Visit note: a 9 g micro servo for model-boat steering

The customer builds jet-drive and steering modules for a large model-boat maker, which reopens the price every year. They want 500,000 servos a year at no more than US$1.15 each ex works, with lead, horn and horn screw.

What it has to do:
- Follow receiver pulses of 0.5 to 2.5 ms over 180 degrees, on 4.8 to 6 V.
- Stall at 0.147 N m on 6 V. On 4.8 V, pull 1 kg on the steering rod, 12 mm from the axis.
- Hold 0.042 N m steadily. Turn at 500 degrees/s unloaded on 4.8 V.
- No more than 2.5 degrees of free play at the horn.
- Weigh 9 g to the nearest gram, without lead and plug.

What it fits:
- A tray opening of 23.5 x 12.7 mm with a lead relief at the output end. Two 2 mm screws sit 28 mm apart, and the output axis is 8.6 mm inboard of one of them.
- 18 mm of depth below the tray face. Above it, 19 mm of height, with the body inside 36 x 14 mm. The horn may sweep a 20 mm radius.
- The class's output spline, 20 teeth and 4.8 mm across, so that spare horns fit. The rod needs a 1 mm hole.
- A JR plug, with the receiver 180 mm away.

Their fitters lean on the horn screw with up to 45 N. The hull is damp and gets splashed, but the servo is never under water.

Our shop moulds plastics, die-casts zinc, stamps, turns, cuts small gears and places circuit boards. Our suppliers cover motors, sensors, bearings, sintered parts, springs, wire, connectors and fasteners.

## Design

**One motor, and a narrow window for the ratio**

At 12 mm, 0.147 N m is 12.25 N on the rod. The 1 kg pull on 4.8 V is 0.118 N m.

The cheapest motor that suits the opening is a three-pole brushed can, 10 mm across, 8 over its flats and 12 long. On 4.8 V it gives 0.88 mN m at stall and 17,000 rpm unloaded. Speed caps the ratio at 17,000 x 6 / 500 = 204. Four greased stages at 92% each pass on 72%, so the pull needs at least 0.118 / (0.00088 x 0.72) = 186. I take 7:31, 9:40, 8:26 and 7:22, which make 201.

Three stages would save a gear, but each would need a ratio near 5.9, so a 7-tooth pinion would drive a 41-tooth wheel. At module 0.4 that wheel is 16.4 mm across, and the room is 14 wide. At module 0.25 it fits, but the pinion's root circle shrinks to about 1.4 mm, which leaves under 0.1 mm of wall round a 1.2 mm axle. So it is four stages.

**Standing everything in a 23.5 mm opening**

The body is 22.8 x 12.2 mm, and 20.8 x 9.8 inside. A motor laid across does not fit. Laid lengthwise with its tail and shaft it takes 16.3 mm, which leaves 4.5 beside it for a 9 mm position sensor, and it needs a right-angle gear pair. I stand it shaft up at the end away from the output. Deck 1.0, motor 12, terminals 1.2, air 0.3 and floor 1.0 make 15.5 mm below the tray face.

The sensor sits under the output and is turned directly by it, so gear play stays out of the measurement. A magnetic sensor would not wear, but a 5k potentiometer is cheaper and the price decides. Its 220 degrees cover the 190 between the stops.

The potentiometer's 1.4 mm stainless shaft doubles as an axle. The second gear runs loose on it, below the output gear. The first and third gears share a fixed 1.2 x 12 mm stainless pin, 6.0 mm away. Four stages then need only three axes.

**Teeth that grow toward the horn**

Working back from stall, the wheels see about 0.9, 3.5, 11 and 32 N. The face widths follow: 0.7, 1.0, 2.0 and 4.4 mm. The last stage has module 0.4 and, with 0.3 as the form factor, comes to 32 / (4.4 x 0.4 x 0.3) = 61 MPa. Acetal yields at about 65. With a 2 mm face it would be 133.

Brass wheels would be safer, but the output wheel is roughly 0.27 cm³ before coring: 2.3 g in brass, 0.4 in acetal. Mass and price both choose moulded plastic. The second, third and output gears are acetal. The first is PBT, because it drives an acetal wheel at 3,840 rpm, the fastest plastic pair here, and unlike plastics wear each other less. Its pinion sees 3.5 / (1.0 x 0.25 x 0.3) = 47 MPa at stall. PBT yields at about 55 and hardly swells; wet nylon would yield at about 40 and swell by up to 2%.

Only the motor pinion is metal. It leaves 0.33 mm between bore and tooth root, and a plastic ring that thin would creep and let go of the shaft. It is hobbed from brass rod at module 0.3, our finest hob.

The gears are gated at three points round the bore, so that they fill evenly and stay round. Each gate breaks off in a well below the face and cannot rub.

**Where the horn's loads go**

The last mesh pushes with 36 N along the line of action, and the rod adds 12 N above the case. The output gear's 4.92 mm journal runs in a 5.0 bore in the top cover. Its load reaches about 42 N, or 42 / (4.92 x 1.55) = 5.5 MPa, so the load doesn't call for a ball bearing.

The lower end is held by the potentiometer's shaft, in a 1.44 mm bore in the deck. That boss takes 36 x 3.3 / 10 + 12 x 5.3 / 10 = 18 N, so that the sensor's body does not have to.

A push on the horn screw closes a 0.05 mm gap. It then goes through the second gear into the same boss, at under 25 MPa on the gear faces. The output gear grips only the last 1 mm of the shaft's flatted tip, by 0.06 mm, and has 0.3 of air over it, so the gear never bottoms on the shaft.

A lug on the output gear meets ribs in the turret 5 degrees beyond the commanded travel. At stall the contact is 37 N on 0.6 x 1.65 mm, or 37 MPa. That is close to what ABS stands, before any blow at speed, so the lug and ribs need more contact height.

**Three shells and four screws**

The deck has to carry pin, shaft and motor, with gears above and electrics below, so the case is three ABS mouldings. With two shells the deck would be a loose third piece anyway. Walls are mostly 1.0 to 1.2 mm, and 0.8 to 0.9 beside the wheels, with half a degree of draft. A lip and two tongues locate the covers. Four 1 x 18 mm screws run from the base into the top cover and clamp the stack.

The 11.3 x 9.6 mm board lies under the potentiometer, trapped between ribs. It is to carry a controller and an H-bridge, which aren't in the model yet. On a full 6 V the horn would stall at 0.163 N m and the last teeth would see 68 MPa. The controller's program therefore holds the motor's mean voltage to 5.5 V, which gives 0.147.

The lead is about 200 mm of 28 AWG. At 0.55 A it loses about 0.05 V out and back. A rib in its notch bites 0.2 mm into the insulation. Two thin wires join board and motor, each with a loop under the board, so that both ends can be soldered outside the case. No wire crosses the moving joint.

The horn is nylon, on the class spline with one 2 x 5 mm screw.

**Putting it together**

The gear pin goes into the deck and the pinion onto the motor. Potentiometer, lead and motor wires are soldered to the board in a jig. The soldered board then gets a brushed acrylic coat against splashes, kept out of the potentiometer. Motor and board go in from below, and the bottom cover closes behind them, with a bead of soft polyurethane sealant in its lead notch. The gears go on from above in order, each greased, then the top cover, four screws, horn and horn screw. For service, the horn comes off alone. The four screws free both covers at once, when the bead at the lead has been cut.

**Against the brief**

- Travel of 180 degrees: met, with stops at 95 each way. Pulse response and supply range: to be tested.
- Stall of 0.147 N m on 6 V: reached by calculation, to be tested. The last teeth have almost no margin and there is no clutch, so a forced horn strips them. Warm acetal yields lower still: the last two gears need a stronger plastic, and the customer must say whether the rod can give way. The voltage limit is part of the controller's program and still has to be proved.
- 1 kg on 4.8 V: 0.127 / 0.012 = 10.6 N by calculation for 9.8, to be tested. The losses in bridge and lead still have to be taken off.
- Steady 0.042 N m: under a third of the stall stress, or 17 MPa on the last teeth. Their creep and the motor's heating are to be tested.
- Speed: missed. It is 507 degrees/s before gear drag, and 0.88 x 7 / 507 = 0.012 mN m of drag at the motor uses up the surplus. The motor needs fewer turns of thicker wire. How many has to be worked out from the measured drag; it then draws more at stall, and the voltage limit drops below 5.5. The model that follows doesn't have the new winding, and it can't be released until it has.
- Free play: about 1.9 degrees as an estimate for the drawn sizes, to be tested. The loosest journal and bore add 0.11 mm, about 0.9 degrees, and miss the 2.5: their tolerances must be narrowed.
- Mass: about 9.2 g as an estimate, to be weighed.
- Opening, hole spacing and output position: met, with 22.8 x 12.2 mm in 23.5 x 12.7, holes 28 apart and the axis 8.6 inboard. The ear holes are 2.2 across: at 2.0 they would have no clearance on a 2 mm screw, and moulding scatter would make the screws bind.
- Room: met, with 15.5 mm of 18 below the face, 16.4 of 19 above, 32.7 x 12.2 of 36 x 14 over the ears and a 17.5 mm sweep of 20.
- Spline, rod hole, plug and lead length: met, with 20 teeth on 4.8 mm, a 1 mm hole, a JR plug and 200 mm for 180.
- 45 N on the horn screw: to be tested, on the 1 mm deck.
- Damp: to be tested. The board has its coat and the lead notch its bead of sealant, which add to the price. There are no other seals, and water can enter at the journal; if splashes do, the turret needs a seal ring. The first gear's PBT keeps its strength and size when soaked.
- 500,000 a year: not shown yet. Eight moulded pieces and one hobbed one suit it, but cavities have to be worked out and cycle times tested.
- US$1.15: not costed, which has to be done before release. Plastic gears, plain bearings, the potentiometer and the brushed motor serve it.

One more weak spot is the cover's clearance to the wheels. It is 0.12 to 0.15 mm at the output and second wheels as drawn, and nearly gone when play and tolerances add up, so the first shots have to be checked there.

design.py (build123d, millimetres) builds the pieces and their assembly, and ends with product, the parts list, where each made piece names the folder of its shop programs. Its other words: bodies: what moves as one, the first standing still; joins: how the copies of a body hold; joints: a tree, each at 0 in the pose drawn; couples: gears, screws, belts and cables; cables: drawn only; order: each copy with the way it comes from, and how far; show: about six seconds of the product at work; stands: false if it is held, hung or bolted down; mounted: what a wall, door or bench holds; part_of: the larger machine; yearly: how many are made in a year; spec: the ratings, loads, sizes and flows of such a product; drives: what moves each axis; tools: tool points with their payload; tolerances: datums, sizes and fits that matter, by piece.

FILE: design.py
"""9 g positional micro servo: three ABS shells, four spur stages, potentiometer feedback."""
import math

from build123d import *


# Case
LENGTH, WIDTH, CORNER_R, EDGE_R = 22.8, 12.2, 0.5, 0.2
WALL, SIDE_WALL, DRAFT = 1.0, 1.2, 0.5
LOW_SEAM, HIGH_SEAM, ROOF, TURRET_TOP = 5.2, 15.5, 22.5, 26.5  # heights above the base
EAR_SPAN, EAR_T, EAR_R = 32.7, 2.3, 0.6
EAR_PITCH, EAR_TO_OUTPUT, EAR_HOLE, EAR_SLOT = 28, 8.6, 2.2, 1.1  # 9 g class mounting: two 2 mm screws, with clearance
ROOF_BEVEL = 0.8
ROOF_T = WALL + 0.15  # a full wall stays under the sunk panel
TURRET_D, LOBE_W, LOBE_BLEND = 11.8, 6.1, 0.8
FOOT_R = 0.25  # blends at the foot of the turret and at the roots of the ears
CEILING = TURRET_TOP - 0.9  # inside the turret
PIP_D, PIP_H = 2.3, 0.4  # boss over the gear pin
PANEL_X, PANEL_L, PANEL_W, PANEL_DEEP = -7.1, 6.3, 10.6, 0.15
DIMPLE_X, DIMPLE_D, DIMPLE_DEEP, DIMPLE_PIP = -6.6, 2.2, 0.3, 0.8
RECESS, RECESS_DEEP = 2.5, 0.7  # corner recesses for the screw heads
SCREW_INSET, SCREW_BOSS_R = 1.35, 1.3
SCREW_HOLE, SCREW_PILOT, PILOT_DEEP = 1.1, 0.8, 3.8
GUIDE_D, GUIDE_L = 1.05, 2.8  # the middle case's holes narrow to guide the screws into their pilots
LIP_T, LIP_H, LIP_PLAY, LIP_GAP = 0.6, 0.7, 0.05, 6.6  # the deck's lip locates the top cover, and is broken at the first wheel
TONGUE_X, TONGUE_L, TONGUE_T, TONGUE_H = 2, 11, 0.45, 0.6  # two tongues locate the bottom cover
LEAD_IN, INSIDE_R, PLAY = 0.15, 0.3, 0.15

# Gear train: module, pinion teeth, wheel teeth, face width, pressure angle, centre distance, from the motor to the output
STAGES = [
    (0.3, 7, 31, 0.7, 20, 5.7),
    (0.25, 9, 40, 1.0, 25, 6),
    (0.35, 8, 26, 2.0, 25, 6),
    (0.4, 7, 22, 4.4, 20, 6),
]
# Tooth forms of pinion and wheel: profile shift, tip diameter, root diameter. In service each contact ratio is 1.2 or more, and about 1.1 with all play taken up
TOOTH_FORMS = [
    ((0.5, 2.91, 1.64), (-0.55, 9.57, 8.39)),  # the first gear's wheel and pinion are moulded nearly full: its PBT hardly swells
    ((0.43, 2.87, 1.83), (-0.93, 10.06, 9.02)),
    ((0.55, 3.77, 2.32), (-0.4, 9.6, 8.15)),
    ((0.45, 3.87, 2.2), (0.11, 9.7, 8.04)),
]
THINNING = 0.025  # of each tooth, in modules; the axles' play adds the rest of the backlash
SWELL = 0.002  # of the first gear's PBT, soaked
CENTRES = [centres for *_, centres in STAGES]
RATIOS = [wheel / pinion for _, pinion, wheel, *_ in STAGES]
OUTPUT_X = EAR_PITCH / 2 - EAR_TO_OUTPUT
PIN_X = OUTPUT_X - CENTRES[3]
MOTOR_X = PIN_X - CENTRES[0]
DECK_GAP, WHEEL_GAP = 0.2, 0.25  # under the first wheel, and between two wheels
WHEEL_Z = [HIGH_SEAM + DECK_GAP + sum(stage[3] + WHEEL_GAP for stage in STAGES[:k]) for k in range(4)]  # undersides of the four wheels
END_FLOAT, THRUST_GAP, PIN_FLOAT = 0.1, 0.05, 0.2  # over the output gear's collar, under its hub, and over the two gears on the pin
PINION_TOP = [WHEEL_Z[2], WHEEL_Z[3] - THRUST_GAP, 24.7]  # of the three compound gears
PIN_D, POT_SHAFT_D, RUNNING_PLAY = 1.2, 1.4, 0.04  # the two axles, and the play of a moulded bore on them
GEAR_BORES = [d + RUNNING_PLAY for d in (PIN_D, POT_SHAFT_D, PIN_D)]
GATE_R, GATE_D, WELL_D, WELL_DEEP, STUB_H = 2.25, 0.5, 1.3, 0.3, 0.1  # each gear's three pin gates tear off in wells, below its face
WHEEL_ROOM, TURRET_ROOM, LOBE_ROOM = 10.4, 10, 4.3  # diameters inside the top cover, clear of the tips when the load takes up the axles' play
PIN_L, PIN_Z, PIN_SEAT, PIN_SOCKET, PIN_BOSS_D = 12, 14, 1.19, 1.22, 2.6  # ISO 2338 pin, shut in between two blind holes
SHAFT_BORE, SHAFT_BOSS_D, SHAFT_BOSS_GAP = POT_SHAFT_D + RUNNING_PLAY, 3.4, 1  # the output's lower bearing, in the deck
MOTOR_PINION_Z, MOTOR_PINION_L, MOTOR_PINION_BORE = 15.4, 2, 0.985

# Output gear
TURRET_BORE, COLLAR_D, COLLAR_H = 5, 6.1, 0.15  # the collar lands under the turret's bearing with the teeth still its height clear of the stops
JOURNAL_D = TURRET_BORE - 2 * RUNNING_PLAY  # both faces are moulded
COLLAR_TOP = WHEEL_Z[3] + STAGES[3][3] + COLLAR_H
SPLINE_D, SPLINE_ROOT, SPLINE_TEETH = 4.8, 4.4, 20  # 9 g class spline, 4.8 x 20 teeth
SPLINE_GRIP = 0.02  # on diameter: the horn is a push fit
SPLINE_Z, SPLINE_TOP = 26.8, 29.9
DISH_D, DISH_HUB, DISH_DEEP = 5.8, 3.2, 3
KEY_GRIP, KEY_L, SHAFT_AIR = 0.06, 1, 0.3  # it slides on the potentiometer's shaft, grips only its flatted tip, and never bottoms on it
HORN_PILOT, HORN_PILOT_DEEP = 1.6, 4.6
LUG_INNER, LUG_R, LUG_ANGLE, LUG_TOP = 3.2, 4.85, 30, CEILING - 2 * END_FLOAT  # the lug stands where no tooth ever meshes
STOP_ANGLE = 30
TRAVEL, OVERTRAVEL = 90, 5  # each way from neutral: commanded, and further to the stops

# Horn
HORN_Z, HORN_TOP, HUB_D = 27.5, 31.9, 7
ARM_TOP, ARM_T, ARM_REACH, ARM_ROOT_W, ARM_TIP_W = 31.6, 1.4, 17.5, 6.4, 3.9
ROD_R, ROD_HOLE = 12, 1
HEAD_SEAT, HEAD_BORE = 30.8, 4.8
HORN_HOLE = 2.2
HORN_ANGLE = 3

# Bands, under and over the size, to which the moulds are tuned after the first shots
GRIP_BAND, BORE_BAND = [-0.035, 0.035], [-0.02, 0.045]  # holes that grip or locate, and bores that run on an axle
SOCKET_BAND, TURRET_BAND, JOURNAL_BAND = [-0.04, 0.06], [-0.02, 0.055], [-0.055, 0.02]
THRUST_PLACE = 0.05  # each way, on the faces that set the gears' end float

# Screws: diameter, length, pitch, head diameter, head height
HORN_SCREW = (2, 5, 0.6, 3.8, 1.0)
CASE_SCREW = (1, 18, 0.3, 1.9, 0.55)

# Motor, size M10
MOTOR_D, MOTOR_FLATS, MOTOR_L, MOTOR_CAP = 10, 8, 12, 1.5
MOTOR_BOSS_D, MOTOR_BOSS_H, MOTOR_TAIL_D, MOTOR_TAIL_H = 4, 0.7, 3.6, 1
MOTOR_SHAFT_D, MOTOR_SHAFT_L = 1, 3.3
MOTOR_TAB_Y, MOTOR_TAB_H = 3.3, 1.2
DECK_UNDER = HIGH_SEAM - WALL
WEB_T = 1.3  # between the two pockets
MOTOR_HOLE = 4.2  # in the deck, clear of the boss
SEAT_DEEP, SEAT_WALL, MOTOR_GRIP = 3, 1, 0.04  # the can is a push fit, keyed by its flats
MOTOR_PLAY = 0.1  # round it in the bottom cover, which shuts it in

# Potentiometer
POT_D, POT_H, POT_SEAT_D = 9, 4, 9.1
POT_Z = DECK_UNDER - END_FLOAT  # it stands on the board, so that no tolerance keeps the case from closing
POT_PEG_D, POT_PEG_Y, PEG_HOLE = 1.2, -3.2, 1.18  # its shaft centres it, and the tight peg clocks it
POT_SHAFT_TOP, POT_FLAT, POT_FLAT_L = 24.3, 0.45, 2  # the flat's distance from the axis, and its length
POT_FOOT_D, POT_FOOT_R, POT_FOOT_ANGLE = 1, 3.9, 36
POT_PITCH, POT_LEG_W, POT_LEG_T, POT_PIN_W, POT_PIN_L = 1.5, 0.9, 0.25, 0.3, 1.5

# Control board
BOARD_X, BOARD_L, BOARD_W, BOARD_T, BOARD_BEVEL = 4.65, 11.3, 9.6, 0.8, 2.2
BOARD_TOP = LOW_SEAM + BOARD_T
PAD_X, LEAD_PAD_PITCH, LEAD_PAD_HOLE, POT_PAD_HOLE, WIRE_PAD_HOLE = 4.5, 1.3, 0.6, 0.6, 0.5
LEAD_PADS = [(PAD_X, k * LEAD_PAD_PITCH) for k in (-1, 0, 1)]  # ground, supply, pulse
POT_PADS = [(-PAD_X, k * POT_PITCH) for k in (-1, 0, 1)]  # ground, wiper, logic supply
MOTOR_PADS = [(-PAD_X, k * MOTOR_TAB_Y) for k in (1, -1)]
RIB_X, RIB_T, RIB_Y = (1.2, 7.7), 0.7, 4.3  # ribs that trap the board

# Lead and plug: JR pattern, 2.54 pitch, for 0.64 square pins
LEAD_D, NOTCH_W = 1.1, 3.5
PINCH_W, PINCH_H = 0.6, 0.2  # a rib in the notch bites into the insulation
LEAD_Z = LOW_SEAM - LEAD_D / 2
WIRE_D, WIRE_BEND, LOOP_X = 0.6, 1.8, 4  # each motor wire lies in a loop under the board
PLUG_W, PLUG_L, PLUG_T, PLUG_PITCH, PLUG_BEVEL = 7.4, 13.6, 2.4, 2.54, 0.35
PLUG_GRIP_W, PLUG_GRIP_L = 0.5, 5.4
PLUG_MOUTH, PLUG_FUNNEL, PLUG_NOSE = 1, 1.7, 0.8
WINDOW_Y, WINDOW_L, LATCH_W, LATCH_L, LATCH_RISE = 3.9, 1.8, 1.3, 2.6, 0.3
PLUG_CELL, CONTACT_W, CONTACT_T, CONTACT_L, CRIMP_L = 1.8, 1.6, 0.2, 11.5, 4
PLUG_AT, PLUG_TURN = (10.6, -42.8), (-23, -30, -35)
# The lead's middle core: x, y, z, the ribbon's roll in degrees, and the pitch of the cores
LEAD_PATH = [
    (14.2, 0, 4.5, 15, 1.1), (17.6, -1.2, 3.9, 60, 1.1), (19.4, -5.8, 3.2, 110, 1.1), (17.2, -13.5, 2.4, 112, 1.1),
    (14.1, -20.9, 1.9, 102, 1.1), (8.2, -27.4, 1.6, 115, 1.1), (0.1, -30, 1.6, 120, 1.1), (-7.2, -28.2, 1.6, 116, 1.1),
    (-13.6, -23.6, 1.7, 96, 1.1), (-16.2, -14.5, 1.7, 85, 1.1), (-16.8, -3.8, 1.7, 85, 1.1), (-17, 5, 1.7, 85, 1.1),
    (-16.7, 14.5, 1.7, 85, 1.1), (-13.9, 24, 1.7, 88, 1.1), (-5.3, 30.9, 1.7, 90, 1.1), (6.3, 30.8, 1.7, 90, 1.1),
    (14.8, 24.6, 1.8, 92, 1.1), (18.7, 17.4, 1.9, 95, 1.1), (20.4, 9, 2.1, 95, 1.1), (21.7, -1.5, 2.3, 80, 1.1),
    (21.3, -10, 2.8, 55, 1.1), (19.3, -19.5, 3.2, 5, 1.1), (17.9, -26.5, 3.3, -35, 1.8),
]

SCREW_X, SCREW_Y = LENGTH / 2 - SCREW_INSET, WIDTH / 2 - SCREW_INSET
SCREWS = [(i * SCREW_X, j * SCREW_Y) for i in (-1, 1) for j in (-1, 1)]
UP = (Align.CENTER, Align.CENTER, Align.MIN)
DOWN = (Align.CENTER, Align.CENTER, Align.MAX)


def level(z):
    return Plane.XY.offset(z)


def polar(radius, degrees):
    return radius * math.cos(math.radians(degrees)), radius * math.sin(math.radians(degrees))


def edges_at(builder, z):
    return builder.edges().filter_by(lambda e: abs(e.bounding_box().min.Z - z) + abs(e.bounding_box().max.Z - z) < 1e-3)


def rim(builder, d, z):
    """The round edges of diameter d at height z."""
    return edges_at(builder, z).filter_by(GeomType.CIRCLE).filter_by(lambda e: abs(2 * e.radius - d) < 0.01)


def tip_diameter(stage, pinion):
    return TOOTH_FORMS[stage][0 if pinion else 1][1]


def gear_outline(stage, pinion, z=0):
    """The pinion or the wheel of that stage: involute teeth with full round roots; one tooth lies on +x."""
    module, teeth = STAGES[stage][0], STAGES[stage][1 if pinion else 2]
    shift, tip_d, root_d = TOOTH_FORMS[stage][0 if pinion else 1]
    angle, pitch = math.radians(STAGES[stage][4]), 360 / teeth
    base, tip, root = module * teeth / 2 * math.cos(angle), tip_d / 2, root_d / 2

    def roll(radius):
        return math.acos(base / max(radius, base))

    def half_tooth(radius):
        at_pitch = (math.pi / 2 + 2 * shift * math.tan(angle) - THINNING) / teeth
        return math.degrees(at_pitch + math.tan(angle) - angle - math.tan(roll(radius)) + roll(radius))

    def floor(radius):
        """How deep an arc reaches that touches both flanks of a gap at that radius."""
        half_gap = math.radians(pitch / 2 - half_tooth(radius))
        return radius * (math.cos(roll(radius)) - math.sin(half_gap)) / math.cos(roll(radius) + half_gap)

    foot = min((root + module * k / 200 for k in range(200)), key=lambda radius: abs(floor(radius) - root))
    radii = [foot + (tip - foot) * k / 6 for k in range(7)]
    with BuildSketch(level(z)) as outline:
        with BuildLine():
            for middle in (k * pitch for k in range(teeth)):
                rising = [polar(r, middle - half_tooth(r)) for r in radii]
                falling = [polar(r, middle + half_tooth(r)) for r in reversed(radii)]
                Spline(rising)
                ThreePointArc(rising[-1], polar(tip, middle), falling[0])
                Spline(falling)
                ThreePointArc(falling[-1], polar(root, middle + pitch / 2), polar(foot, middle + pitch - half_tooth(foot)))
        make_face()
    return outline.sketch


def spline_outline(z, play=0):
    pitch = 360 / SPLINE_TEETH
    tooth = [(SPLINE_ROOT, -0.38), (SPLINE_D, -0.12), (SPLINE_D, 0.12), (SPLINE_ROOT, 0.38)]
    with BuildSketch(level(z)) as outline:
        Polygon(*[polar(d / 2 + play, (k + share) * pitch) for k in range(SPLINE_TEETH) for d, share in tooth], align=None)
    return outline.sketch


def sector(inner, outer, start, end, z, x=0):
    with BuildSketch(level(z)) as outline:
        with BuildLine(Location((x, 0))):
            CenterArc((0, 0), outer, start, end - start)
            CenterArc((0, 0), inner, start, end - start)
            Line(polar(inner, start), polar(outer, start))
            Line(polar(inner, end), polar(outer, end))
        make_face()
    return outline.sketch


def room_outline(z, inset=0):
    """The inside of a shell, round its four screw bosses."""
    with BuildSketch(level(z)) as outline:
        Rectangle(LENGTH - 2 * (WALL + inset), WIDTH - 2 * (SIDE_WALL + inset))
        with Locations(*SCREWS):
            Circle(SCREW_BOSS_R + inset, mode=Mode.SUBTRACT)
        fillet(outline.vertices(), INSIDE_R)
    return outline.sketch


def turret_outline(z, round_d, lobe_w, blend):
    with BuildSketch(level(z)) as outline:
        with Locations((OUTPUT_X, 0)):
            Circle(round_d / 2)
        SlotCenterPoint(((PIN_X + OUTPUT_X) / 2, 0), (PIN_X, 0), lobe_w)
        fillet(outline.vertices().filter_by(lambda v: PIN_X + 0.1 < v.X < OUTPUT_X and abs(v.Y) > 1), blend)
    return outline.sketch


def motor_outline(z, play=0, x=0):
    with BuildSketch(level(z)) as outline:
        with Locations((x, 0)):
            Circle(MOTOR_D / 2 + play)
            Rectangle(MOTOR_FLATS + 2 * play, 2 * MOTOR_D, mode=Mode.INTERSECT)
    return outline.sketch


def board_ribs(z):
    with BuildSketch(level(z)) as ribs:
        with Locations(*[(x, side * (RIB_Y + WALL / 2)) for x in RIB_X for side in (-1, 1)]):
            Rectangle(RIB_T, WALL)
    return ribs.sketch


def make_top_cover():
    """z = 0 is the upper seam."""
    roof, top, ceiling = ROOF - HIGH_SEAM, TURRET_TOP - HIGH_SEAM, CEILING - HIGH_SEAM
    lean = math.tan(math.radians(DRAFT))
    with BuildPart() as turret:
        skirt = FOOT_R + EDGE_R / 4
        extrude(turret_outline(roof - WALL / 2, TURRET_D + 2 * skirt, LOBE_W + 2 * skirt, LOBE_BLEND - skirt), WALL / 2)
        rim_of_skirt = edges_at(turret, roof)
        extrude(turret_outline(roof, TURRET_D, LOBE_W, LOBE_BLEND), top - roof, taper=DRAFT)
        fillet(edges_at(turret, roof) - rim_of_skirt, FOOT_R)
        fillet(edges_at(turret, top), EDGE_R)
        with BuildSketch():
            RectangleRounded(LENGTH, WIDTH, CORNER_R)
        extrude(amount=top, taper=DRAFT, mode=Mode.INTERSECT)
    with BuildPart() as ears:
        with BuildSketch():
            RectangleRounded(EAR_SPAN, WIDTH, EAR_R)
        extrude(amount=EAR_T, taper=DRAFT)
        with BuildSketch() as slots:
            for side in (-1, 1):
                with Locations((side * EAR_PITCH / 2, 0)):
                    Circle(EAR_HOLE / 2)
                with Locations((side * EAR_SPAN / 2, 0)):
                    Rectangle(EAR_SPAN - EAR_PITCH, EAR_SLOT)
        extrude(slots.sketch, EAR_T, mode=Mode.SUBTRACT)
        fillet(ears.edges().filter_by(lambda e: abs(abs(e.center().Y) - EAR_SLOT / 2) + abs(e.center().Z - EAR_T / 2) < 0.01), INSIDE_R)
        fillet(edges_at(ears, EAR_T), EDGE_R)
        with BuildSketch(Plane.XZ) as roots:
            blend_span = LENGTH + 2 * (FOOT_R - (EAR_T + FOOT_R) * lean)
            with Locations((0, EAR_T + FOOT_R)):
                Rectangle(blend_span, FOOT_R, align=(Align.CENTER, Align.MAX))
                with GridLocations(blend_span, 0, 2, 1):
                    Circle(FOOT_R, mode=Mode.SUBTRACT)
        extrude(roots.sketch, WIDTH / 2 - CORNER_R, both=True)
    with BuildPart() as cover:
        with BuildSketch():
            RectangleRounded(LENGTH, WIDTH, CORNER_R)
        extrude(amount=roof, taper=DRAFT)
        fillet(edges_at(cover, roof), EDGE_R)
        with BuildSketch(Plane.XZ):
            with Locations((-LENGTH / 2, roof)):
                Polygon((0, -ROOF_BEVEL), (ROOF_BEVEL, 0), (0, 0), align=None)
        extrude(amount=WIDTH, both=True, mode=Mode.SUBTRACT)
        add(ears.part)

        # Turret and lobe on their blend, and the boss over the gear pin
        add(turret.part)
        with Locations((PIN_X, 0, top)):
            Cylinder(PIP_D / 2, PIP_H, align=UP)
        fillet(edges_at(cover, top + PIP_H), EDGE_R)

        # Sunk panel and dimple in the roof
        with BuildSketch(level(roof)):
            with Locations((PANEL_X, 0)):
                RectangleRounded(PANEL_L, PANEL_W, EDGE_R)
        extrude(amount=-PANEL_DEEP, mode=Mode.SUBTRACT)
        with Locations((DIMPLE_X, 0, roof - PANEL_DEEP - DIMPLE_DEEP)):
            Cone(DIMPLE_D / 2 - DIMPLE_DEEP, DIMPLE_D / 2, DIMPLE_DEEP, align=UP, mode=Mode.SUBTRACT)
            Cone(DIMPLE_PIP / 2, DIMPLE_PIP / 4, DIMPLE_DEEP, align=UP)

        # Gear room, eased beside the wheels
        extrude(room_outline(0), roof - ROOF_T, taper=DRAFT, mode=Mode.SUBTRACT)
        for x in (PIN_X, OUTPUT_X):
            with BuildSketch():
                with Locations((x, 0)):
                    Circle(WHEEL_ROOM / 2)
            extrude(amount=roof - ROOF_T, taper=DRAFT, mode=Mode.SUBTRACT)
        extrude(turret_outline(roof - ROOF_T, TURRET_ROOM, LOBE_ROOM, LOBE_BLEND), ceiling - roof + ROOF_T, taper=DRAFT, mode=Mode.SUBTRACT)
        with Locations((DIMPLE_X, 0, roof - ROOF_T)):
            Cone(DIMPLE_D / 2 - DIMPLE_DEEP, DIMPLE_D / 2, DIMPLE_DEEP, align=DOWN)

        # The journal's bearing, the travel stops that tie it to the wall, the pin's seat and the screws' pilots
        bearing, seat = COLLAR_TOP + END_FLOAT - HIGH_SEAM, PINION_TOP[2] + PIN_FLOAT - HIGH_SEAM
        with Locations((OUTPUT_X, 0, bearing)):
            Cylinder(COLLAR_D / 2, ceiling - bearing, align=UP)
            Cylinder(TURRET_BORE / 2, top - bearing, align=UP, mode=Mode.SUBTRACT)
        stop = TRAVEL + OVERTRAVEL + LUG_ANGLE / 2
        for start in (stop, -stop - STOP_ANGLE):
            extrude(sector(COLLAR_D / 2 - EDGE_R, TURRET_ROOM / 2 + EDGE_R, start, start + STOP_ANGLE, bearing, OUTPUT_X), ceiling - bearing, dir=(0, 0, 1))
        with Locations((PIN_X, 0, seat)):
            Cylinder(PIN_BOSS_D / 2, ceiling - seat, align=UP)
            Cylinder(PIN_SOCKET / 2, PIN_Z + PIN_L + PLAY - HIGH_SEAM - seat, align=UP, mode=Mode.SUBTRACT)
        with Locations(*SCREWS):
            Cylinder(SCREW_PILOT / 2, PILOT_DEEP, align=UP, mode=Mode.SUBTRACT)
        chamfer(rim(cover, PIN_SOCKET, seat) + rim(cover, TURRET_BORE, bearing) + rim(cover, SCREW_PILOT, 0), LEAD_IN)
    return cover.part


def make_middle_case():
    """z = 0 is the lower seam. The deck is on top; motor and potentiometer go in from below."""
    deck, under = HIGH_SEAM - LOW_SEAM, DECK_UNDER - LOW_SEAM
    lean = math.tan(math.radians(DRAFT))
    seat, web_x = under - SEAT_DEEP, MOTOR_X + MOTOR_FLATS / 2
    with BuildPart() as case:
        with BuildSketch():
            RectangleRounded(LENGTH, WIDTH, CORNER_R)
        extrude(amount=deck, taper=DRAFT)
        extrude(room_outline(deck, LIP_PLAY) - room_outline(deck, LIP_PLAY + LIP_T), LIP_H)
        with Locations((PIN_X, 0, deck)):
            Box(LIP_GAP, WIDTH, LIP_H, align=UP, mode=Mode.SUBTRACT)
        chamfer(edges_at(case, deck + LIP_H), LEAD_IN)

        # Two pockets with a web between them
        with BuildSketch() as board_pocket:
            add(room_outline(0))
            with Locations((web_x + WEB_T - under * lean, 0)):
                Rectangle(LENGTH, WIDTH, align=(Align.MIN, Align.CENTER), mode=Mode.INTERSECT)
        extrude(board_pocket.sketch, under, taper=DRAFT, mode=Mode.SUBTRACT)
        with BuildSketch() as corners:
            with Locations((MOTOR_X, 0)):
                Rectangle(MOTOR_FLATS / 2 - EDGE_R, WIDTH - 2 * SIDE_WALL, align=(Align.MIN, Align.CENTER))
        extrude(corners.sketch, under, taper=DRAFT, mode=Mode.SUBTRACT)
        extrude(motor_outline(0, under * lean, MOTOR_X), seat, taper=DRAFT, mode=Mode.SUBTRACT)
        extrude(motor_outline(seat, -MOTOR_GRIP / 2, MOTOR_X), SEAT_DEEP, mode=Mode.SUBTRACT)

        # Potentiometer seat and the ribs over the board
        with BuildSketch(level(seat)) as ring:
            with Locations((OUTPUT_X, 0)):
                Circle(POT_D / 2 + SEAT_WALL)
            with Locations((OUTPUT_X - POT_D / 3, 0)):
                Rectangle(POT_D, WIDTH, align=(Align.MIN, Align.CENTER))
            Rectangle(LENGTH - WALL, WIDTH - WALL, mode=Mode.INTERSECT)
        extrude(ring.sketch, SEAT_DEEP)
        extrude(board_ribs(under), BOARD_T + PLAY - under, taper=DRAFT)
        with Locations((PIN_X, 0, PIN_Z - WALL - LOW_SEAM)):
            Cylinder(PIN_BOSS_D / 2, WHEEL_Z[0] - PIN_Z + WALL, align=UP)
        with Locations((OUTPUT_X, 0, under)):
            Cylinder(POT_SEAT_D / 2, SEAT_DEEP, align=DOWN, mode=Mode.SUBTRACT)
        chamfer(rim(case, POT_SEAT_D, seat), LEAD_IN)

        # The boss bears the output's side load, and a push on the horn through the second gear; it is open toward the first wheel
        with BuildSketch(level(deck)) as boss:
            with Locations((OUTPUT_X, 0)):
                Circle(SHAFT_BOSS_D / 2)
                Rectangle(SHAFT_BOSS_D, SHAFT_BOSS_GAP, align=(Align.MAX, Align.CENTER), mode=Mode.SUBTRACT)
            with Locations((PIN_X, 0)):
                Circle(tip_diameter(0, False) * (1 + SWELL) / 2 + PLAY, mode=Mode.SUBTRACT)
        extrude(boss.sketch, WHEEL_Z[1] - HIGH_SEAM)

        # Holes in the deck, screw holes and the rebates for the bottom cover's tongues
        for x, y, d in ((MOTOR_X, 0, MOTOR_HOLE), (OUTPUT_X, 0, SHAFT_BORE), (OUTPUT_X, POT_PEG_Y, PEG_HOLE)):
            with Locations((x, y, under)):
                Cylinder(d / 2, WHEEL_Z[1] - DECK_UNDER, align=UP, mode=Mode.SUBTRACT)
            chamfer(rim(case, d, under), LEAD_IN)
        with Locations((PIN_X, 0, PIN_Z - LOW_SEAM)):
            Cylinder(PIN_SEAT / 2, WHEEL_Z[0] - PIN_Z, align=UP, mode=Mode.SUBTRACT)
        chamfer(rim(case, PIN_SEAT, WHEEL_Z[0] - LOW_SEAM), LEAD_IN)
        with BuildSketch(level(deck - GUIDE_L)) as holes:
            with Locations(*SCREWS):
                Circle(GUIDE_D / 2)
        extrude(holes.sketch, GUIDE_L, mode=Mode.SUBTRACT)
        extrude(holes.sketch, GUIDE_L - deck, taper=-DRAFT, mode=Mode.SUBTRACT)
        with Locations(*[(TONGUE_X, side * (WIDTH / 2 - SIDE_WALL)) for side in (-1, 1)]):
            Box(TONGUE_L + PLAY, 2 * (TONGUE_T + LIP_PLAY), TONGUE_H + PLAY, align=UP, mode=Mode.SUBTRACT)
    return case.part


def make_bottom_cover():
    """z = 0 is the base."""
    tail = DECK_UNDER - MOTOR_L - MOTOR_TAIL_H
    with BuildPart() as cover:
        with BuildSketch(level(LOW_SEAM)):
            RectangleRounded(LENGTH, WIDTH, CORNER_R)
        extrude(amount=-LOW_SEAM, taper=DRAFT)
        fillet(edges_at(cover, 0), EDGE_R)
        extrude(room_outline(LOW_SEAM), WALL - LOW_SEAM, taper=DRAFT, mode=Mode.SUBTRACT)
        fillet(edges_at(cover, WALL), EDGE_R)

        # Corner recesses, with the floor raised over them
        with BuildSketch(level(WALL)) as steps:
            with GridLocations(LENGTH, WIDTH, 2, 2):
                RectangleRounded(2 * (RECESS + RECESS_DEEP), 2 * (RECESS + RECESS_DEEP), SCREW_INSET + RECESS_DEEP)
            Rectangle(LENGTH - WALL, WIDTH - WALL, mode=Mode.INTERSECT)
        extrude(steps.sketch, RECESS_DEEP)
        with BuildSketch() as recesses:
            with GridLocations(LENGTH, WIDTH, 2, 2):
                RectangleRounded(2 * RECESS, 2 * RECESS, SCREW_INSET)
        extrude(recesses.sketch, RECESS_DEEP, mode=Mode.SUBTRACT)
        with Locations(*SCREWS):
            Cylinder(SCREW_HOLE / 2, LOW_SEAM, align=UP, mode=Mode.SUBTRACT)
        chamfer(rim(cover, SCREW_HOLE, RECESS_DEEP), LEAD_IN)

        # Room and rest for the motor, ribs under the board, tongues
        extrude(motor_outline(LOW_SEAM, MOTOR_PLAY, MOTOR_X), tail + MOTOR_TAIL_H / 2 - LOW_SEAM, taper=DRAFT, mode=Mode.SUBTRACT)
        with Locations((MOTOR_X, 0, WALL)):
            Cylinder(MOTOR_TAIL_D / 2, tail - PLAY - WALL, align=UP)
            Cylinder(MOTOR_TAIL_D / 2 - LIP_T, tail, align=UP, mode=Mode.SUBTRACT)
        extrude(board_ribs(WALL), LOW_SEAM - WALL, taper=DRAFT)
        with Locations(*[(TONGUE_X, side * (WIDTH / 2 - SIDE_WALL + TONGUE_T / 2), LOW_SEAM) for side in (-1, 1)]):
            Box(TONGUE_L, TONGUE_T, TONGUE_H, align=UP)
        chamfer(edges_at(cover, LOW_SEAM + TONGUE_H).filter_by(lambda e: abs(e.center().Y) > WIDTH / 2 - SIDE_WALL + LIP_PLAY), LEAD_IN)

        # The notch that pinches the lead
        with Locations((LENGTH / 2, 0, LOW_SEAM)):
            Box(3 * WALL, NOTCH_W, LEAD_D, align=DOWN, mode=Mode.SUBTRACT)
        with BuildSketch(Plane.XZ) as pinch:
            with Locations(((LENGTH - WALL) / 2, LOW_SEAM - LEAD_D)):
                Trapezoid(PINCH_W, PINCH_H, 60, align=(Align.CENTER, Align.MIN))
        extrude(pinch.sketch, NOTCH_W / 2, both=True)
    return cover.part


def gate_wells():
    """The room of the three wells in a gear's underside, each round the stub of a pin gate"""
    with BuildPart() as wells:
        with PolarLocations(GATE_R, 3):
            Cone(WELL_D / 2, WELL_D / 2 - WELL_DEEP / 2, WELL_DEEP, align=UP)
        with Locations((0, 0, WELL_DEEP)):
            with PolarLocations(GATE_R, 3):
                Cone(GATE_D / 2, GATE_D / 2 + STUB_H / 4, STUB_H, align=DOWN, mode=Mode.SUBTRACT)
    return wells.part


def compound_gear(stage):
    """The wheel of that stage with the next stage's pinion on top; z = 0 is its underside"""
    width, height = STAGES[stage][3], PINION_TOP[stage] - WHEEL_Z[stage]
    with BuildPart() as gear:
        extrude(gear_outline(stage, False), width)
        extrude(gear_outline(stage + 1, True, width), height - width)
        Cylinder(GEAR_BORES[stage] / 2, height, align=UP, mode=Mode.SUBTRACT)
        chamfer(rim(gear, GEAR_BORES[stage], 0), LEAD_IN)
        add(gate_wells(), mode=Mode.SUBTRACT)
    return gear.part


def make_first_gear():
    return compound_gear(0)


def make_second_gear():
    return compound_gear(1)


def make_third_gear():
    return compound_gear(2)


def make_output_gear():
    """Wheel, stop lug, thrust collar, journal and spline in one; z = 0 is its underside"""
    width, base = STAGES[3][3], WHEEL_Z[3]
    bore, key = POT_SHAFT_TOP + SHAFT_AIR - base, KEY_L + SHAFT_AIR
    with BuildPart() as gear:
        with Locations((0, 0, width)):
            Cylinder(COLLAR_D / 2, COLLAR_H, align=UP)
            Cylinder(JOURNAL_D / 2, SPLINE_Z - base - width, align=UP)
        extrude(spline_outline(SPLINE_Z - base), SPLINE_TOP - SPLINE_Z)
        with BuildSketch(Plane.XZ):
            with Locations((SPLINE_D / 2, SPLINE_TOP - base)):
                Polygon((EDGE_R, -2.5 * EDGE_R), (EDGE_R, 0), (-1.5 * EDGE_R, 0), align=None)
        revolve(axis=Axis.Z, mode=Mode.SUBTRACT)
        extrude(gear_outline(3, False), width)
        extrude(sector(LUG_INNER, LUG_R, -LUG_ANGLE / 2, LUG_ANGLE / 2, 0), LUG_TOP - base, dir=(0, 0, 1))

        # Three pockets core the wheel out; the spokes between them brace the hub and carry the gates
        with BuildSketch() as dish:
            Circle(DISH_D / 2)
            Circle(DISH_HUB / 2, mode=Mode.SUBTRACT)
            with PolarLocations(GATE_R, 3):
                Circle(WELL_D / 2 + EDGE_R, mode=Mode.SUBTRACT)
            fillet(dish.vertices(), INSIDE_R)
        extrude(amount=DISH_DEEP, mode=Mode.SUBTRACT)
        fillet(edges_at(gear, DISH_DEEP), EDGE_R)
        add(gate_wells(), mode=Mode.SUBTRACT)

        # Bore for the potentiometer shaft, round where the shaft is bent most and flatted beyond; the horn screw's pilot
        Cylinder(POT_SHAFT_D / 2, bore - key, align=UP, mode=Mode.SUBTRACT)
        Cylinder((POT_SHAFT_D - KEY_GRIP) / 2, bore, align=UP, mode=Mode.SUBTRACT)
        with BuildSketch(Plane.XZ):
            with Locations((POT_FLAT - KEY_GRIP / 2, bore)):
                Polygon((0, 0), (0, -key), (2 * LEAD_IN, -POT_FLAT_L), (POT_SHAFT_D / 2, -POT_FLAT_L), (POT_SHAFT_D / 2, 0), align=None)
        extrude(amount=POT_SHAFT_D / 2, both=True)
        chamfer(rim(gear, POT_SHAFT_D, 0), LEAD_IN)
        with Locations((0, 0, SPLINE_TOP - base)):
            Cylinder(HORN_PILOT / 2, HORN_PILOT_DEEP, align=DOWN, mode=Mode.SUBTRACT)
        chamfer(rim(gear, HORN_PILOT, SPLINE_TOP - base), EDGE_R)
    return gear.part


def make_motor_pinion():
    """Brass, pressed on the motor shaft"""
    with BuildPart() as pinion:
        extrude(gear_outline(0, True), MOTOR_PINION_L)
        Cylinder(MOTOR_PINION_BORE / 2, MOTOR_PINION_L, align=UP, mode=Mode.SUBTRACT)
    return pinion.part


def make_horn():
    """z = 0 is the hub's underside; the arm points to -y."""
    top, arm = HORN_TOP - HORN_Z, ARM_TOP - ARM_T - HORN_Z
    with BuildPart() as horn:
        with BuildSketch(level(arm)) as blade:
            with Locations((0, -ARM_REACH / 2)):
                Trapezoid(ARM_ROOT_W, ARM_REACH, 90 - math.degrees(math.atan((ARM_ROOT_W - ARM_TIP_W) / 2 / ARM_REACH)), rotation=180)
            fillet(blade.vertices().group_by(Axis.Y)[0], ARM_TIP_W / 2 - EDGE_R / 2)
        extrude(amount=ARM_T)
        fillet(edges_at(horn, arm + ARM_T), EDGE_R)
        with BuildSketch(level(arm)) as hub:
            Circle(HUB_D / 2)
        extrude(hub.sketch, top - arm, taper=DRAFT)
        extrude(hub.sketch, -arm, taper=DRAFT)
        fillet(edges_at(horn, top), EDGE_R)
        extrude(spline_outline(0, -SPLINE_GRIP / 2), SPLINE_TOP - HORN_Z, mode=Mode.SUBTRACT)
        Cone(SPLINE_D / 2 + LEAD_IN, SPLINE_ROOT / 2 - LEAD_IN, (SPLINE_D - SPLINE_ROOT) / 2 + 2 * LEAD_IN, align=UP, mode=Mode.SUBTRACT)
        with Locations((0, 0, top)):
            CounterBoreHole(HORN_HOLE / 2, HEAD_BORE / 2, HORN_TOP - HEAD_SEAT)
        chamfer(rim(horn, HEAD_BORE, top), LEAD_IN)
        with Locations((0, -ROD_R, top)):
            Hole(ROD_HOLE / 2)
    return horn.part


def make_control_board():
    """The bare board"""
    with BuildPart() as board:
        with BuildSketch() as outline:
            Rectangle(BOARD_L, BOARD_W)
            chamfer(outline.vertices().group_by(Axis.X)[-1], BOARD_BEVEL)
            with Locations(*LEAD_PADS):
                Circle(LEAD_PAD_HOLE / 2, mode=Mode.SUBTRACT)
            with Locations(*POT_PADS):
                Circle(POT_PAD_HOLE / 2, mode=Mode.SUBTRACT)
            with Locations(*MOTOR_PADS):
                Circle(WIRE_PAD_HOLE / 2, mode=Mode.SUBTRACT)
        extrude(amount=BOARD_T)
    return board.part


def make_motor_can():
    """z = 0 is the front face"""
    with BuildPart() as can:
        extrude(motor_outline(0), MOTOR_CAP - MOTOR_L)
        fillet(edges_at(can, 0), 2 * EDGE_R)
        Cylinder(MOTOR_BOSS_D / 2, MOTOR_BOSS_H, align=UP)
        chamfer(rim(can, MOTOR_BOSS_D, MOTOR_BOSS_H), LEAD_IN)
        Hole(MOTOR_SHAFT_D / 2 + 0.02)
    return can.part


def make_motor_end_cap():
    """Brush holder with rear bearing and two terminals; z = 0 is the motor's front face"""
    with BuildPart() as cap:
        extrude(motor_outline(-MOTOR_L), MOTOR_CAP)
        fillet(edges_at(cap, -MOTOR_L), EDGE_R)
        with Locations((0, 0, -MOTOR_L)):
            Cylinder(MOTOR_TAIL_D / 2, MOTOR_TAIL_H, align=DOWN)
            Cylinder(MOTOR_SHAFT_D / 2 + 0.02, MOTOR_CAP, align=UP, mode=Mode.SUBTRACT)
            with GridLocations(0, 2 * MOTOR_TAB_Y, 1, 2):
                Box(0.3, 1.2, MOTOR_TAB_H, align=DOWN)
    return cap.part


def make_motor_shaft():
    """z = 0 is the motor's front face"""
    with BuildPart() as shaft:
        with Locations((0, 0, -MOTOR_L)):
            Cylinder(MOTOR_SHAFT_D / 2, MOTOR_L + MOTOR_SHAFT_L, align=UP)
        chamfer(edges_at(shaft, MOTOR_SHAFT_L), LEAD_IN)
    return shaft.part


def make_pot_body():
    """It stands on the board by two feet and the shoulders of its three terminals; z = 0 is its top face"""
    board, pin_x = BOARD_TOP - POT_Z, BOARD_X - PAD_X - OUTPUT_X
    with BuildPart() as body:
        Cylinder(POT_D / 2, POT_H, align=DOWN)
        chamfer(edges_at(body, 0), EDGE_R)
        with Locations((0, POT_PEG_Y)):
            Cylinder(POT_PEG_D / 2, WALL, align=UP)
        chamfer(edges_at(body, WALL), LEAD_IN)
        Cylinder(POT_SHAFT_D / 2 + 0.02, POT_H - WALL, align=DOWN, mode=Mode.SUBTRACT)
        with Locations(*[(*polar(POT_FOOT_R, side * POT_FOOT_ANGLE), board) for side in (-1, 1)]):
            Cylinder(POT_FOOT_D / 2, -POT_H - board, align=UP)
        for _, y in POT_PADS:
            with Locations((pin_x, y, -POT_H)):
                Box(-pin_x / 2, POT_LEG_W, POT_LEG_T, align=(Align.MIN, Align.CENTER, Align.MIN))
            with Locations((pin_x, y, board)):
                Box(POT_LEG_T, POT_LEG_W, POT_LEG_T - POT_H - board, align=UP)
                Box(POT_LEG_T, POT_PIN_W, POT_PIN_L, align=DOWN)
    return body.part


def make_pot_shaft():
    """It runs in the deck, the second gear runs on it, and the output gear turns it by its flat"""
    top = POT_SHAFT_TOP - POT_Z
    with BuildPart() as shaft:
        with Locations((0, 0, top)):
            Cylinder(POT_SHAFT_D / 2, top + POT_H - WALL, align=DOWN)
        chamfer(edges_at(shaft, top), LEAD_IN)
        with Locations((POT_FLAT + POT_SHAFT_D / 2, 0, top)):
            Box(POT_SHAFT_D, POT_SHAFT_D, POT_FLAT_L, align=DOWN, mode=Mode.SUBTRACT)
    return shaft.part


def make_gear_pin():
    """ISO 2338"""
    with BuildPart() as pin:
        Cylinder(PIN_D / 2, PIN_L, align=UP)
        chamfer(pin.edges().filter_by(GeomType.CIRCLE), PIN_D / 10)
    return pin.part


def cross_head_screw(d, length, pitch, head_d, head_h):
    with BuildPart() as screw:
        Cylinder(d / 2, length, align=DOWN)
        chamfer(edges_at(screw, -length), pitch / 2)
        Cylinder(head_d / 2, head_h, align=UP)
        fillet(edges_at(screw, head_h), head_h / 2)
        for plane in (Plane.XZ, Plane.YZ):
            with BuildSketch(plane):
                with Locations((0, head_h)):
                    Trapezoid(0.62 * head_d, 0.9 * head_h, 50, rotation=180, align=(Align.CENTER, Align.MIN))
            extrude(amount=0.07 * head_d, both=True, mode=Mode.SUBTRACT)
    return screw.part


def make_horn_screw():
    return cross_head_screw(*HORN_SCREW)


def make_case_screw():
    return cross_head_screw(*CASE_SCREW)


def make_plug_housing():
    """The mouth is at y = 0, the latches are on top."""
    skin, front = (PLUG_T - PLUG_CELL) / 2, PLUG_L - PLUG_GRIP_L
    latch_y = WINDOW_Y + WINDOW_L
    with BuildPart() as plug:
        with BuildSketch(Plane.XZ) as keyed:
            Rectangle(PLUG_W, PLUG_T, align=(Align.CENTER, Align.MIN))
            chamfer(keyed.vertices().group_by(Axis.Y)[-1], PLUG_BEVEL)
        extrude(amount=-front)
        with Locations((PLUG_GRIP_W / 2, front + PLUG_GRIP_L / 2)):
            Box(PLUG_W + PLUG_GRIP_W, PLUG_GRIP_L, PLUG_T, align=UP)
        with Locations((0, WINDOW_Y + WINDOW_L / 2, PLUG_T)):
            Box(PLUG_W, WINDOW_L, PLUG_BEVEL + skin / 2, align=DOWN, mode=Mode.SUBTRACT)
        for x in (-PLUG_PITCH, 0, PLUG_PITCH):
            with BuildSketch(Plane.XZ.offset(-PLUG_NOSE)) as cell:
                with Locations((x, PLUG_T / 2)):
                    Rectangle(PLUG_CELL, PLUG_CELL)
            extrude(cell.sketch, -PLUG_L, mode=Mode.SUBTRACT)
            with BuildSketch(Plane.XZ) as funnel:
                with Locations((x, PLUG_T / 2)):
                    Rectangle(PLUG_FUNNEL, PLUG_FUNNEL)
            extrude(funnel.sketch, (PLUG_MOUTH - PLUG_FUNNEL) / 2, taper=45, mode=Mode.SUBTRACT)
            with Locations((x, 0, PLUG_T / 2)):
                Box(PLUG_MOUTH, 2 * PLUG_NOSE, PLUG_MOUTH, mode=Mode.SUBTRACT)
            with Locations((x, latch_y + LATCH_L / 2, PLUG_T)):
                Box(PLUG_CELL, LATCH_L, skin, align=DOWN, mode=Mode.SUBTRACT)
            with BuildSketch(Plane.YZ.offset(x)) as latch:
                with Locations((latch_y, PLUG_T)):
                    Polygon((0, -2 * skin), (LATCH_L / 2, -skin), (LATCH_L, -skin), (LATCH_L, 0), (LATCH_RISE, LATCH_RISE), (0, 0), align=None)
            extrude(latch.sketch, LATCH_W / 2, both=True)
    return plug.part


def make_plug_contact():
    """Box socket and crimp barrel; y = 0 is its mouth and z = 0 its axis."""
    box_l = WINDOW_Y + WINDOW_L - PLUG_NOSE
    with BuildPart() as contact:
        with BuildSketch(Plane.XZ):
            RectangleRounded(CONTACT_W, PLUG_CELL, 2 * CONTACT_T)
            Rectangle(CONTACT_W - 4 * CONTACT_T, CONTACT_W - 4 * CONTACT_T, mode=Mode.SUBTRACT)
        extrude(amount=-box_l)
        with Locations((0, CONTACT_L / 2, -PLUG_CELL / 2)):
            Box(CONTACT_W / 2, CONTACT_L, CONTACT_T, align=UP)
        with BuildSketch(Plane.XZ.offset(-CONTACT_L)):
            Circle(CONTACT_W / 2)
            Circle(LEAD_D / 2, mode=Mode.SUBTRACT)
        extrude(amount=CRIMP_L)
    return contact.part


def meshing_angle(stage, wheel_angle, toward):
    """How the pinion of that stage stands when its wheel stands at wheel_angle; toward: from wheel to pinion."""
    return toward + 180 + 180 / STAGES[stage][1] + (toward - wheel_angle) * RATIOS[stage]


THIRD_ANGLE = meshing_angle(3, HORN_ANGLE, 180)
SECOND_ANGLE = meshing_angle(2, THIRD_ANGLE, 0)
FIRST_ANGLE = meshing_angle(1, SECOND_ANGLE, 180)
MOTOR_ANGLE = meshing_angle(0, FIRST_ANGLE, 180)
PLUG_PLACE = Location((*PLUG_AT, -(Rotation(PLUG_TURN) * Location((-PLUG_W / 2, PLUG_L, 0))).position.Z), PLUG_TURN)


def lead_core(k):
    """Points and directions of one core from its pad to its contact: -1 brown, 0 red, 1 orange."""
    def in_plug(y):
        return (PLUG_PLACE * Location((k * PLUG_PITCH, y, PLUG_T / 2))).position

    middle = [Vector(LENGTH / 2, 0, LEAD_Z), *[Vector(row[:3]) for row in LEAD_PATH], (PLUG_PLACE * Location((0, PLUG_L, PLUG_T / 2))).position]
    points = [Vector(LENGTH / 2, k * LEAD_D, LEAD_Z)]
    for before, here, after, (*_, roll, pitch) in zip(middle, middle[1:], middle[2:], LEAD_PATH):
        along = (after - before).normalized()
        across = Vector(0, 0, 1).cross(along).normalized().rotate(Axis((0, 0, 0), along), -roll)
        points.append(here + across * k * pitch)
    points.append(in_plug(PLUG_L))
    ways = [((b - a).normalized() + (c - b).normalized()).normalized() for a, b, c in zip(points, points[1:], points[2:])]
    inward = in_plug(0) - in_plug(1)
    pad = Vector(BOARD_X + PAD_X, k * LEAD_PAD_PITCH, LEAD_Z)
    outward = Vector(1, 0, 0)
    stations = zip([pad, *points, in_plug(PLUG_NOSE + CONTACT_L - CRIMP_L)], [outward, outward, *ways, inward, inward])
    return [["case", list(point), list(way)] for point, way in stations]


def motor_wire(y):
    """From the motor's tab along the floor, round a loop and up into its pad: long enough to solder both ends outside the case."""
    z, side, pad_x = DECK_UNDER - MOTOR_L - MOTOR_TAB_H + WIRE_D / 2 + LIP_PLAY, math.copysign(1, y), BOARD_X - PAD_X
    inner, outer = side * WIRE_D / 2, side * (WIRE_D / 2 + 2 * WIRE_BEND)
    stations = [
        ([MOTOR_X + 0.15, y, z], [1, 0, 0]),
        ([pad_x, inner, z], [1, 0, 0]),
        ([LOOP_X, inner, z], [1, 0, 0]),
        ([LOOP_X + WIRE_BEND, (inner + outer) / 2, z + WIRE_D / 2], [0, side, 0.2]),
        ([LOOP_X, outer, z + WIRE_D], [-1, 0, 0]),
        ([pad_x, y, LOW_SEAM], [0, 0, 1]),
    ]
    return [["case", point, way] for point, way in stations]

if __name__ == "__main__":
    case_screw, contact = make_case_screw(), make_plug_contact()
    assembly = Compound(children=[
        Location((0, 0, LOW_SEAM)) * make_middle_case(),  # Middle case-1
        Location((0, 0, HIGH_SEAM)) * make_top_cover(),  # Top cover-1
        Location((0, 0, 0)) * make_bottom_cover(),  # Bottom cover-1
        Location((MOTOR_X, 0, DECK_UNDER)) * make_motor_can(),  # Motor can-1
        Location((MOTOR_X, 0, DECK_UNDER)) * make_motor_end_cap(),  # Motor end cap-1
        Location((MOTOR_X, 0, DECK_UNDER)) * make_motor_shaft(),  # Motor shaft-1
        Location((MOTOR_X, 0, MOTOR_PINION_Z), MOTOR_ANGLE) * make_motor_pinion(),  # Motor pinion-1
        Location((PIN_X, 0, PIN_Z)) * make_gear_pin(),  # Gear pin-1
        Location((PIN_X, 0, WHEEL_Z[0]), FIRST_ANGLE) * make_first_gear(),  # First gear-1
        Location((OUTPUT_X, 0, WHEEL_Z[1]), SECOND_ANGLE) * make_second_gear(),  # Second gear-1
        Location((PIN_X, 0, WHEEL_Z[2]), THIRD_ANGLE) * make_third_gear(),  # Third gear-1
        Location((OUTPUT_X, 0, WHEEL_Z[3]), HORN_ANGLE) * make_output_gear(),  # Output gear-1
        Location((OUTPUT_X, 0, POT_Z)) * make_pot_body(),  # Potentiometer body-1
        Location((OUTPUT_X, 0, POT_Z), HORN_ANGLE) * make_pot_shaft(),  # Potentiometer shaft-1
        Location((BOARD_X, 0, LOW_SEAM)) * make_control_board(),  # Control board-1
        Location((OUTPUT_X, 0, HORN_Z), HORN_ANGLE) * make_horn(),  # Horn-1
        Location((OUTPUT_X, 0, HEAD_SEAT), 30) * make_horn_screw(),  # Horn screw-1
        *[Location((x, y, RECESS_DEEP), (180, 0, 0)) * case_screw for x, y in SCREWS],  # Case screw
        PLUG_PLACE * make_plug_housing(),  # Plug housing-1
        *[PLUG_PLACE * Location((k * PLUG_PITCH, PLUG_NOSE, PLUG_T / 2)) * contact for k in (-1, 0, 1)],  # Plug contact
    ])

MOTOR = "brushed DC motor M10, 10 x 8 x 12, 4.8 to 6 V, 11 ohm; at 4.8 V 17000 rpm and 0.06 A unloaded, 0.88 mN m stall"
POT = "servo potentiometer 9 mm, 5k linear, 220 deg, board pins and stand-offs, flatted shaft 1.4 of cold-drawn stainless wire, yield 600 MPa"
GREASE = "plastic-safe silicone grease with PTFE, NLGI 2, 0.05 g, on all teeth, both axles, the journal and the thrust faces"
STALL = 0.147  # N m at the horn on a 6 V supply
PLUG = "servo plug JR, 3 crimp sockets at 2.54 mm, 3 A"
CASE_SCREWS = [f"Case screw-{k}" for k in (1, 2, 3, 4)]
ROD_AT = [OUTPUT_X + polar(ROD_R, HORN_ANGLE - 90)[0], polar(ROD_R, HORN_ANGLE - 90)[1], ARM_TOP]
ABOVE, BELOW = [0, 0, 1], [0, 0, -1]


def forming_thread(d, length, pitch, *_):
    return [{"male": True, "d": d, "pitch": -pitch, "from": [0, 0, 0], "to": [0, 0, -length]}]


def fit(x, y, z, d, band):
    return {"at": [x, y, z], "d": d, "size": band}


def thrust_face(x, inner_d, outer_d, z):
    return {"at": [x + (inner_d + outer_d) / 4, 0, z], "place": THRUST_PLACE}


product = {
    "name": "9 g micro servo",
    "yearly": 500000,
    "pieces": {
        "Middle case": {"folder": "middle_case", "material": "ABS", "finish": "#1c1d1f plastic"},
        "Top cover": {"folder": "top_cover", "material": "ABS", "finish": "#1c1d1f plastic"},
        "Bottom cover": {"folder": "bottom_cover", "material": "ABS", "finish": "#1c1d1f plastic"},
        "Motor pinion": {"folder": "motor_pinion", "material": "brass C360", "finish": "brass"},
        "First gear": {"folder": "first_gear", "material": "PBT", "finish": "white plastic"},
        "Second gear": {"folder": "second_gear", "material": "acetal (POM)", "finish": "white plastic"},
        "Third gear": {"folder": "third_gear", "material": "acetal (POM)", "finish": "white plastic"},
        "Output gear": {"folder": "output_gear", "material": "acetal (POM)", "finish": "white plastic"},
        "Horn": {"folder": "horn", "material": "PA6", "finish": "#f6f6f2 plastic"},
        "Control board": {"folder": "control_board", "material": "FR4", "finish": "green plastic"},
        "Motor can": {"bought": MOTOR, "material": "steel", "finish": "zinc steel", "grams": 2.9},
        "Motor end cap": {"bought": MOTOR, "material": "PA6", "finish": "black plastic", "grams": 0.2},
        "Motor shaft": {"bought": MOTOR, "material": "steel", "finish": "steel", "grams": 0.1},
        "Potentiometer body": {"bought": POT, "material": "PBT-GF30", "finish": "black plastic", "grams": 0.5},
        "Potentiometer shaft": {"bought": POT, "material": "stainless 304", "finish": "steel", "grams": 0.2},  # cold drawn; 290 MPa at stall
        "Gear pin": {"bought": "ISO2338 1.2x12", "material": "stainless 304"},  # grade A1, cold drawn
        "Horn screw": {"bought": "thread-forming screw 2 x 5, cross-recessed head 3.8, nickel plated", "material": "steel", "finish": "nickel",
                       "grams": 0.18, "threads": forming_thread(*HORN_SCREW)},
        "Case screw": {"bought": "thread-forming screw 1 x 18, cross-recessed head 1.9, nickel plated", "material": "steel", "finish": "nickel",
                       "grams": 0.12, "threads": forming_thread(*CASE_SCREW)},
        "Plug housing": {"bought": PLUG, "material": "PA6", "finish": "#1c1d1f plastic", "grams": 0.15},
        "Plug contact": {"bought": PLUG, "material": "brass", "finish": "nickel", "grams": 0.06},
    },
    "bodies": {
        "case": ["Middle case-1"],
        "output": ["Output gear-1", "Potentiometer shaft-1", "Horn-1", "Horn screw-1"],
        "third gear": ["Third gear-1"],
        "second gear": ["Second gear-1"],
        "first gear": ["First gear-1"],
        "rotor": ["Motor shaft-1", "Motor pinion-1"],
    },
    "joins": [
        ["Gear pin-1", "Middle case-1", "press"],
        ["Motor can-1", "Middle case-1", "press"],
        ["Potentiometer body-1", "Control board-1", "solder"],
        ["Potentiometer body-1", "Middle case-1", "press"],  # its peg
        ["Motor pinion-1", "Motor shaft-1", "press"],
        ["Output gear-1", "Potentiometer shaft-1", "press"],  # on the flatted tip alone: it pulls off with about 30 N
        ["Horn-1", "Output gear-1", "press"],
    ],
    "joints": [
        # The range is the controller's; the lug meets its stops OVERTRAVEL further on
        {"name": "output", "type": "hinge", "on": "case", "moves": "output", "at": [OUTPUT_X, 0, TURRET_TOP - WALL / 2], "axis": ABOVE,
         "range": [-TRAVEL - HORN_ANGLE, TRAVEL - HORN_ANGLE]},
        {"name": "third gear", "type": "hinge", "on": "case", "moves": "third gear", "at": [PIN_X, 0, WHEEL_Z[2] + 1], "axis": ABOVE},
        {"name": "second gear", "type": "hinge", "on": "case", "moves": "second gear", "at": [OUTPUT_X, 0, WHEEL_Z[1] + 1], "axis": ABOVE},
        {"name": "first gear", "type": "hinge", "on": "case", "moves": "first gear", "at": [PIN_X, 0, WHEEL_Z[0] + 1], "axis": ABOVE},
        {"name": "rotor", "type": "hinge", "on": "case", "moves": "rotor", "at": [MOTOR_X, 0, DECK_UNDER], "axis": ABOVE},
    ],
    "couples": [
        {"follows": "third gear", "drive": "output", "ratio": -RATIOS[3], "between": ["Third gear-1", "Output gear-1"]},
        {"follows": "second gear", "drive": "third gear", "ratio": -RATIOS[2], "between": ["Second gear-1", "Third gear-1"]},
        {"follows": "first gear", "drive": "second gear", "ratio": -RATIOS[1], "between": ["First gear-1", "Second gear-1"]},
        {"follows": "rotor", "drive": "first gear", "ratio": -RATIOS[0], "between": ["Motor pinion-1", "First gear-1"]},
    ],
    # The motor gives 2.33 mN m/A. At 4.8 V: 0.88 mN m x 201, and 0.92 for each of four greased stages, give 0.127 N m at stall, a third of it steadily,
    # and 17000 rpm give 507 deg/s before gear drag, which uses up the surplus: 500 is missed until the motor has its new winding. On 6 V the motor gets 5.5 V at most: 1.02 mN m, 0.147 N m and 590 deg/s.
    "drives": [{"joint": "output", "by": ["Motor can-1", "Motor shaft-1"], "rated": 0.042, "peak": STALL, "speed": 500, "brake": False}],
    "tools": [{"on": "Horn-1", "at": ROD_AT, "payload_kg": 1.0}],
    # Supply rail: 4.8 to 6 V from the receiver, 0.15 A running and 0.55 A at stall, by the red and brown cores (28 AWG) to J1.
    # Logic rail: the supply less 0.65 V, 5 mA, through diode D1, for controller U1 and the potentiometer.
    # Command: pulses of 0.5 to 2.5 ms for the whole travel, 1.5 at neutral, by the orange core, through R1 to U1.
    # U1 measures its rail against its own reference, and limits the duty to a mean of 5.5 V on the motor.
    # Without pulses the motor coasts, and U1 cuts its duty back after 2 s at stall; there is no brake, fuse or stop button.
    # Motor: H-bridge Q1 to Q4, switched by U1 and held off by R2 to R5 until it runs, by two 30 AWG wires from the pads J2.
    # Potentiometer: its three pins stand in the pads RV1; its wiper goes to U1's converter.
    "cables": [
        *[{"d": LEAD_D, "finish": f"{colour} plastic", "through": lead_core(k)} for k, colour in ((-1, "#4a2c18"), (0, "#e0401c"), (1, "#f09a1c"))],
        *[{"d": WIRE_D, "finish": "red plastic", "through": motor_wire(y)} for _, y in MOTOR_PADS],
    ],
    "order": [
        {"put": ["Middle case-1"]},
        {"put": ["Gear pin-1"], "from": ABOVE, "travel": 6},
        {"group": "motor", "steps": [
            {"put": ["Motor can-1", "Motor end cap-1", "Motor shaft-1"]},
            {"put": ["Motor pinion-1"], "from": ABOVE, "travel": 5},
        ]},
        # Potentiometer, lead and motor wires are all soldered in a jig, outside the case; then the board is coated
        {"group": "board", "steps": [
            {"put": ["Control board-1"]},
            {"put": ["Potentiometer body-1", "Potentiometer shaft-1"], "from": ABOVE, "travel": 4},
        ]},
        {"put": ["@motor"], "from": BELOW, "travel": 16},
        {"put": ["@board"], "from": BELOW, "travel": 24},
        {"put": ["Plug housing-1", "Plug contact-1", "Plug contact-2", "Plug contact-3"], "from": ABOVE, "travel": 10},
        {"put": ["Bottom cover-1"], "from": BELOW, "travel": 8},  # with sealant in its lead notch; from here on it backs the board and the potentiometer
        # Each gear is greased as it goes on
        {"put": ["First gear-1"], "from": ABOVE, "travel": 12},
        {"put": ["Second gear-1"], "from": ABOVE, "travel": 12},
        {"put": ["Third gear-1"], "from": ABOVE, "travel": 10},
        {"put": ["Output gear-1"], "from": ABOVE, "travel": 8},
        {"put": ["Top cover-1"], "from": ABOVE, "travel": 17},
        {"put": CASE_SCREWS, "from": BELOW, "travel": 21},
        {"put": ["Horn-1"], "from": ABOVE, "travel": 6},
        {"put": ["Horn screw-1"], "from": ABOVE, "travel": 9},
    ],
    "show": [
        {"move": {"output": 40 - HORN_ANGLE}, "seconds": 0.7},
        {"move": {"output": -40 - HORN_ANGLE}, "seconds": 1},
        {"move": {"output": TRAVEL - HORN_ANGLE}, "seconds": 1.4},
        {"move": {"output": -TRAVEL - HORN_ANGLE}, "seconds": 1.8},
        {"move": {"output": 0}, "seconds": 1.1},
    ],
    "tolerances": {
        "Middle case": {"features": [
            fit(PIN_X, 0, PIN_Z + WALL / 2 - LOW_SEAM, PIN_SEAT, GRIP_BAND),
            fit(OUTPUT_X, 0, DECK_UNDER + WALL / 2 - LOW_SEAM, SHAFT_BORE, BORE_BAND),
            fit(OUTPUT_X, POT_PEG_Y, DECK_UNDER + WALL / 2 - LOW_SEAM, PEG_HOLE, GRIP_BAND),
            thrust_face(PIN_X, PIN_D, PIN_BOSS_D, WHEEL_Z[0] - LOW_SEAM),
            thrust_face(OUTPUT_X, SHAFT_BORE, SHAFT_BOSS_D, WHEEL_Z[1] - LOW_SEAM),
        ]},
        "Top cover": {"features": [
            fit(PIN_X, 0, CEILING - HIGH_SEAM, PIN_SOCKET, SOCKET_BAND),
            fit(OUTPUT_X, 0, CEILING - HIGH_SEAM, TURRET_BORE, TURRET_BAND),
            thrust_face(PIN_X, PIN_SOCKET, PIN_BOSS_D, PINION_TOP[2] + PIN_FLOAT - HIGH_SEAM),
            thrust_face(OUTPUT_X, TURRET_BORE, COLLAR_D, COLLAR_TOP + END_FLOAT - HIGH_SEAM),
        ]},
        **{f"{name} gear": {"features": [
            fit(0, 0, STAGES[k][3], GEAR_BORES[k], BORE_BAND),
            thrust_face(0, GEAR_BORES[k], PIN_BOSS_D, 0),
            thrust_face(0, GEAR_BORES[k], TOOTH_FORMS[k + 1][0][2], PINION_TOP[k] - WHEEL_Z[k]),
        ]} for k, name in enumerate(("First", "Second", "Third"))},
        "Output gear": {"features": [
            fit(0, 0, CEILING - WHEEL_Z[3], JOURNAL_D, JOURNAL_BAND),
            fit(0, 0, DISH_DEEP / 2, POT_SHAFT_D, GRIP_BAND),
            fit(0, 0, POT_SHAFT_TOP - KEY_L / 2 - WHEEL_Z[3], POT_SHAFT_D - KEY_GRIP, GRIP_BAND),
            thrust_face(0, POT_SHAFT_D, DISH_HUB, 0),
            thrust_face(0, JOURNAL_D, COLLAR_D, COLLAR_TOP - WHEEL_Z[3]),
        ]},
    },
    "stands": False,
    "mounted": ["Top cover-1"],
    "part_of": "model jet boat",
    "spec": {
        "grams": 9,
        "volts": 6,
        "mates": [["Top cover-1", f"holes {EAR_PITCH}"]],
        "grease": GREASE,
        "loads": [
            {"on": "Horn-1", "newtons": 1000 * STALL / ROD_R, "way": [1, 0, 0], "at": ROD_AT},
            {"joint": "output", "newton_metres": STALL},
            {"on": "Horn screw-1", "newtons": 45, "way": BELOW, "at": [OUTPUT_X, 0, HORN_TOP]},  # a screwdriver's push
        ],
    },
}
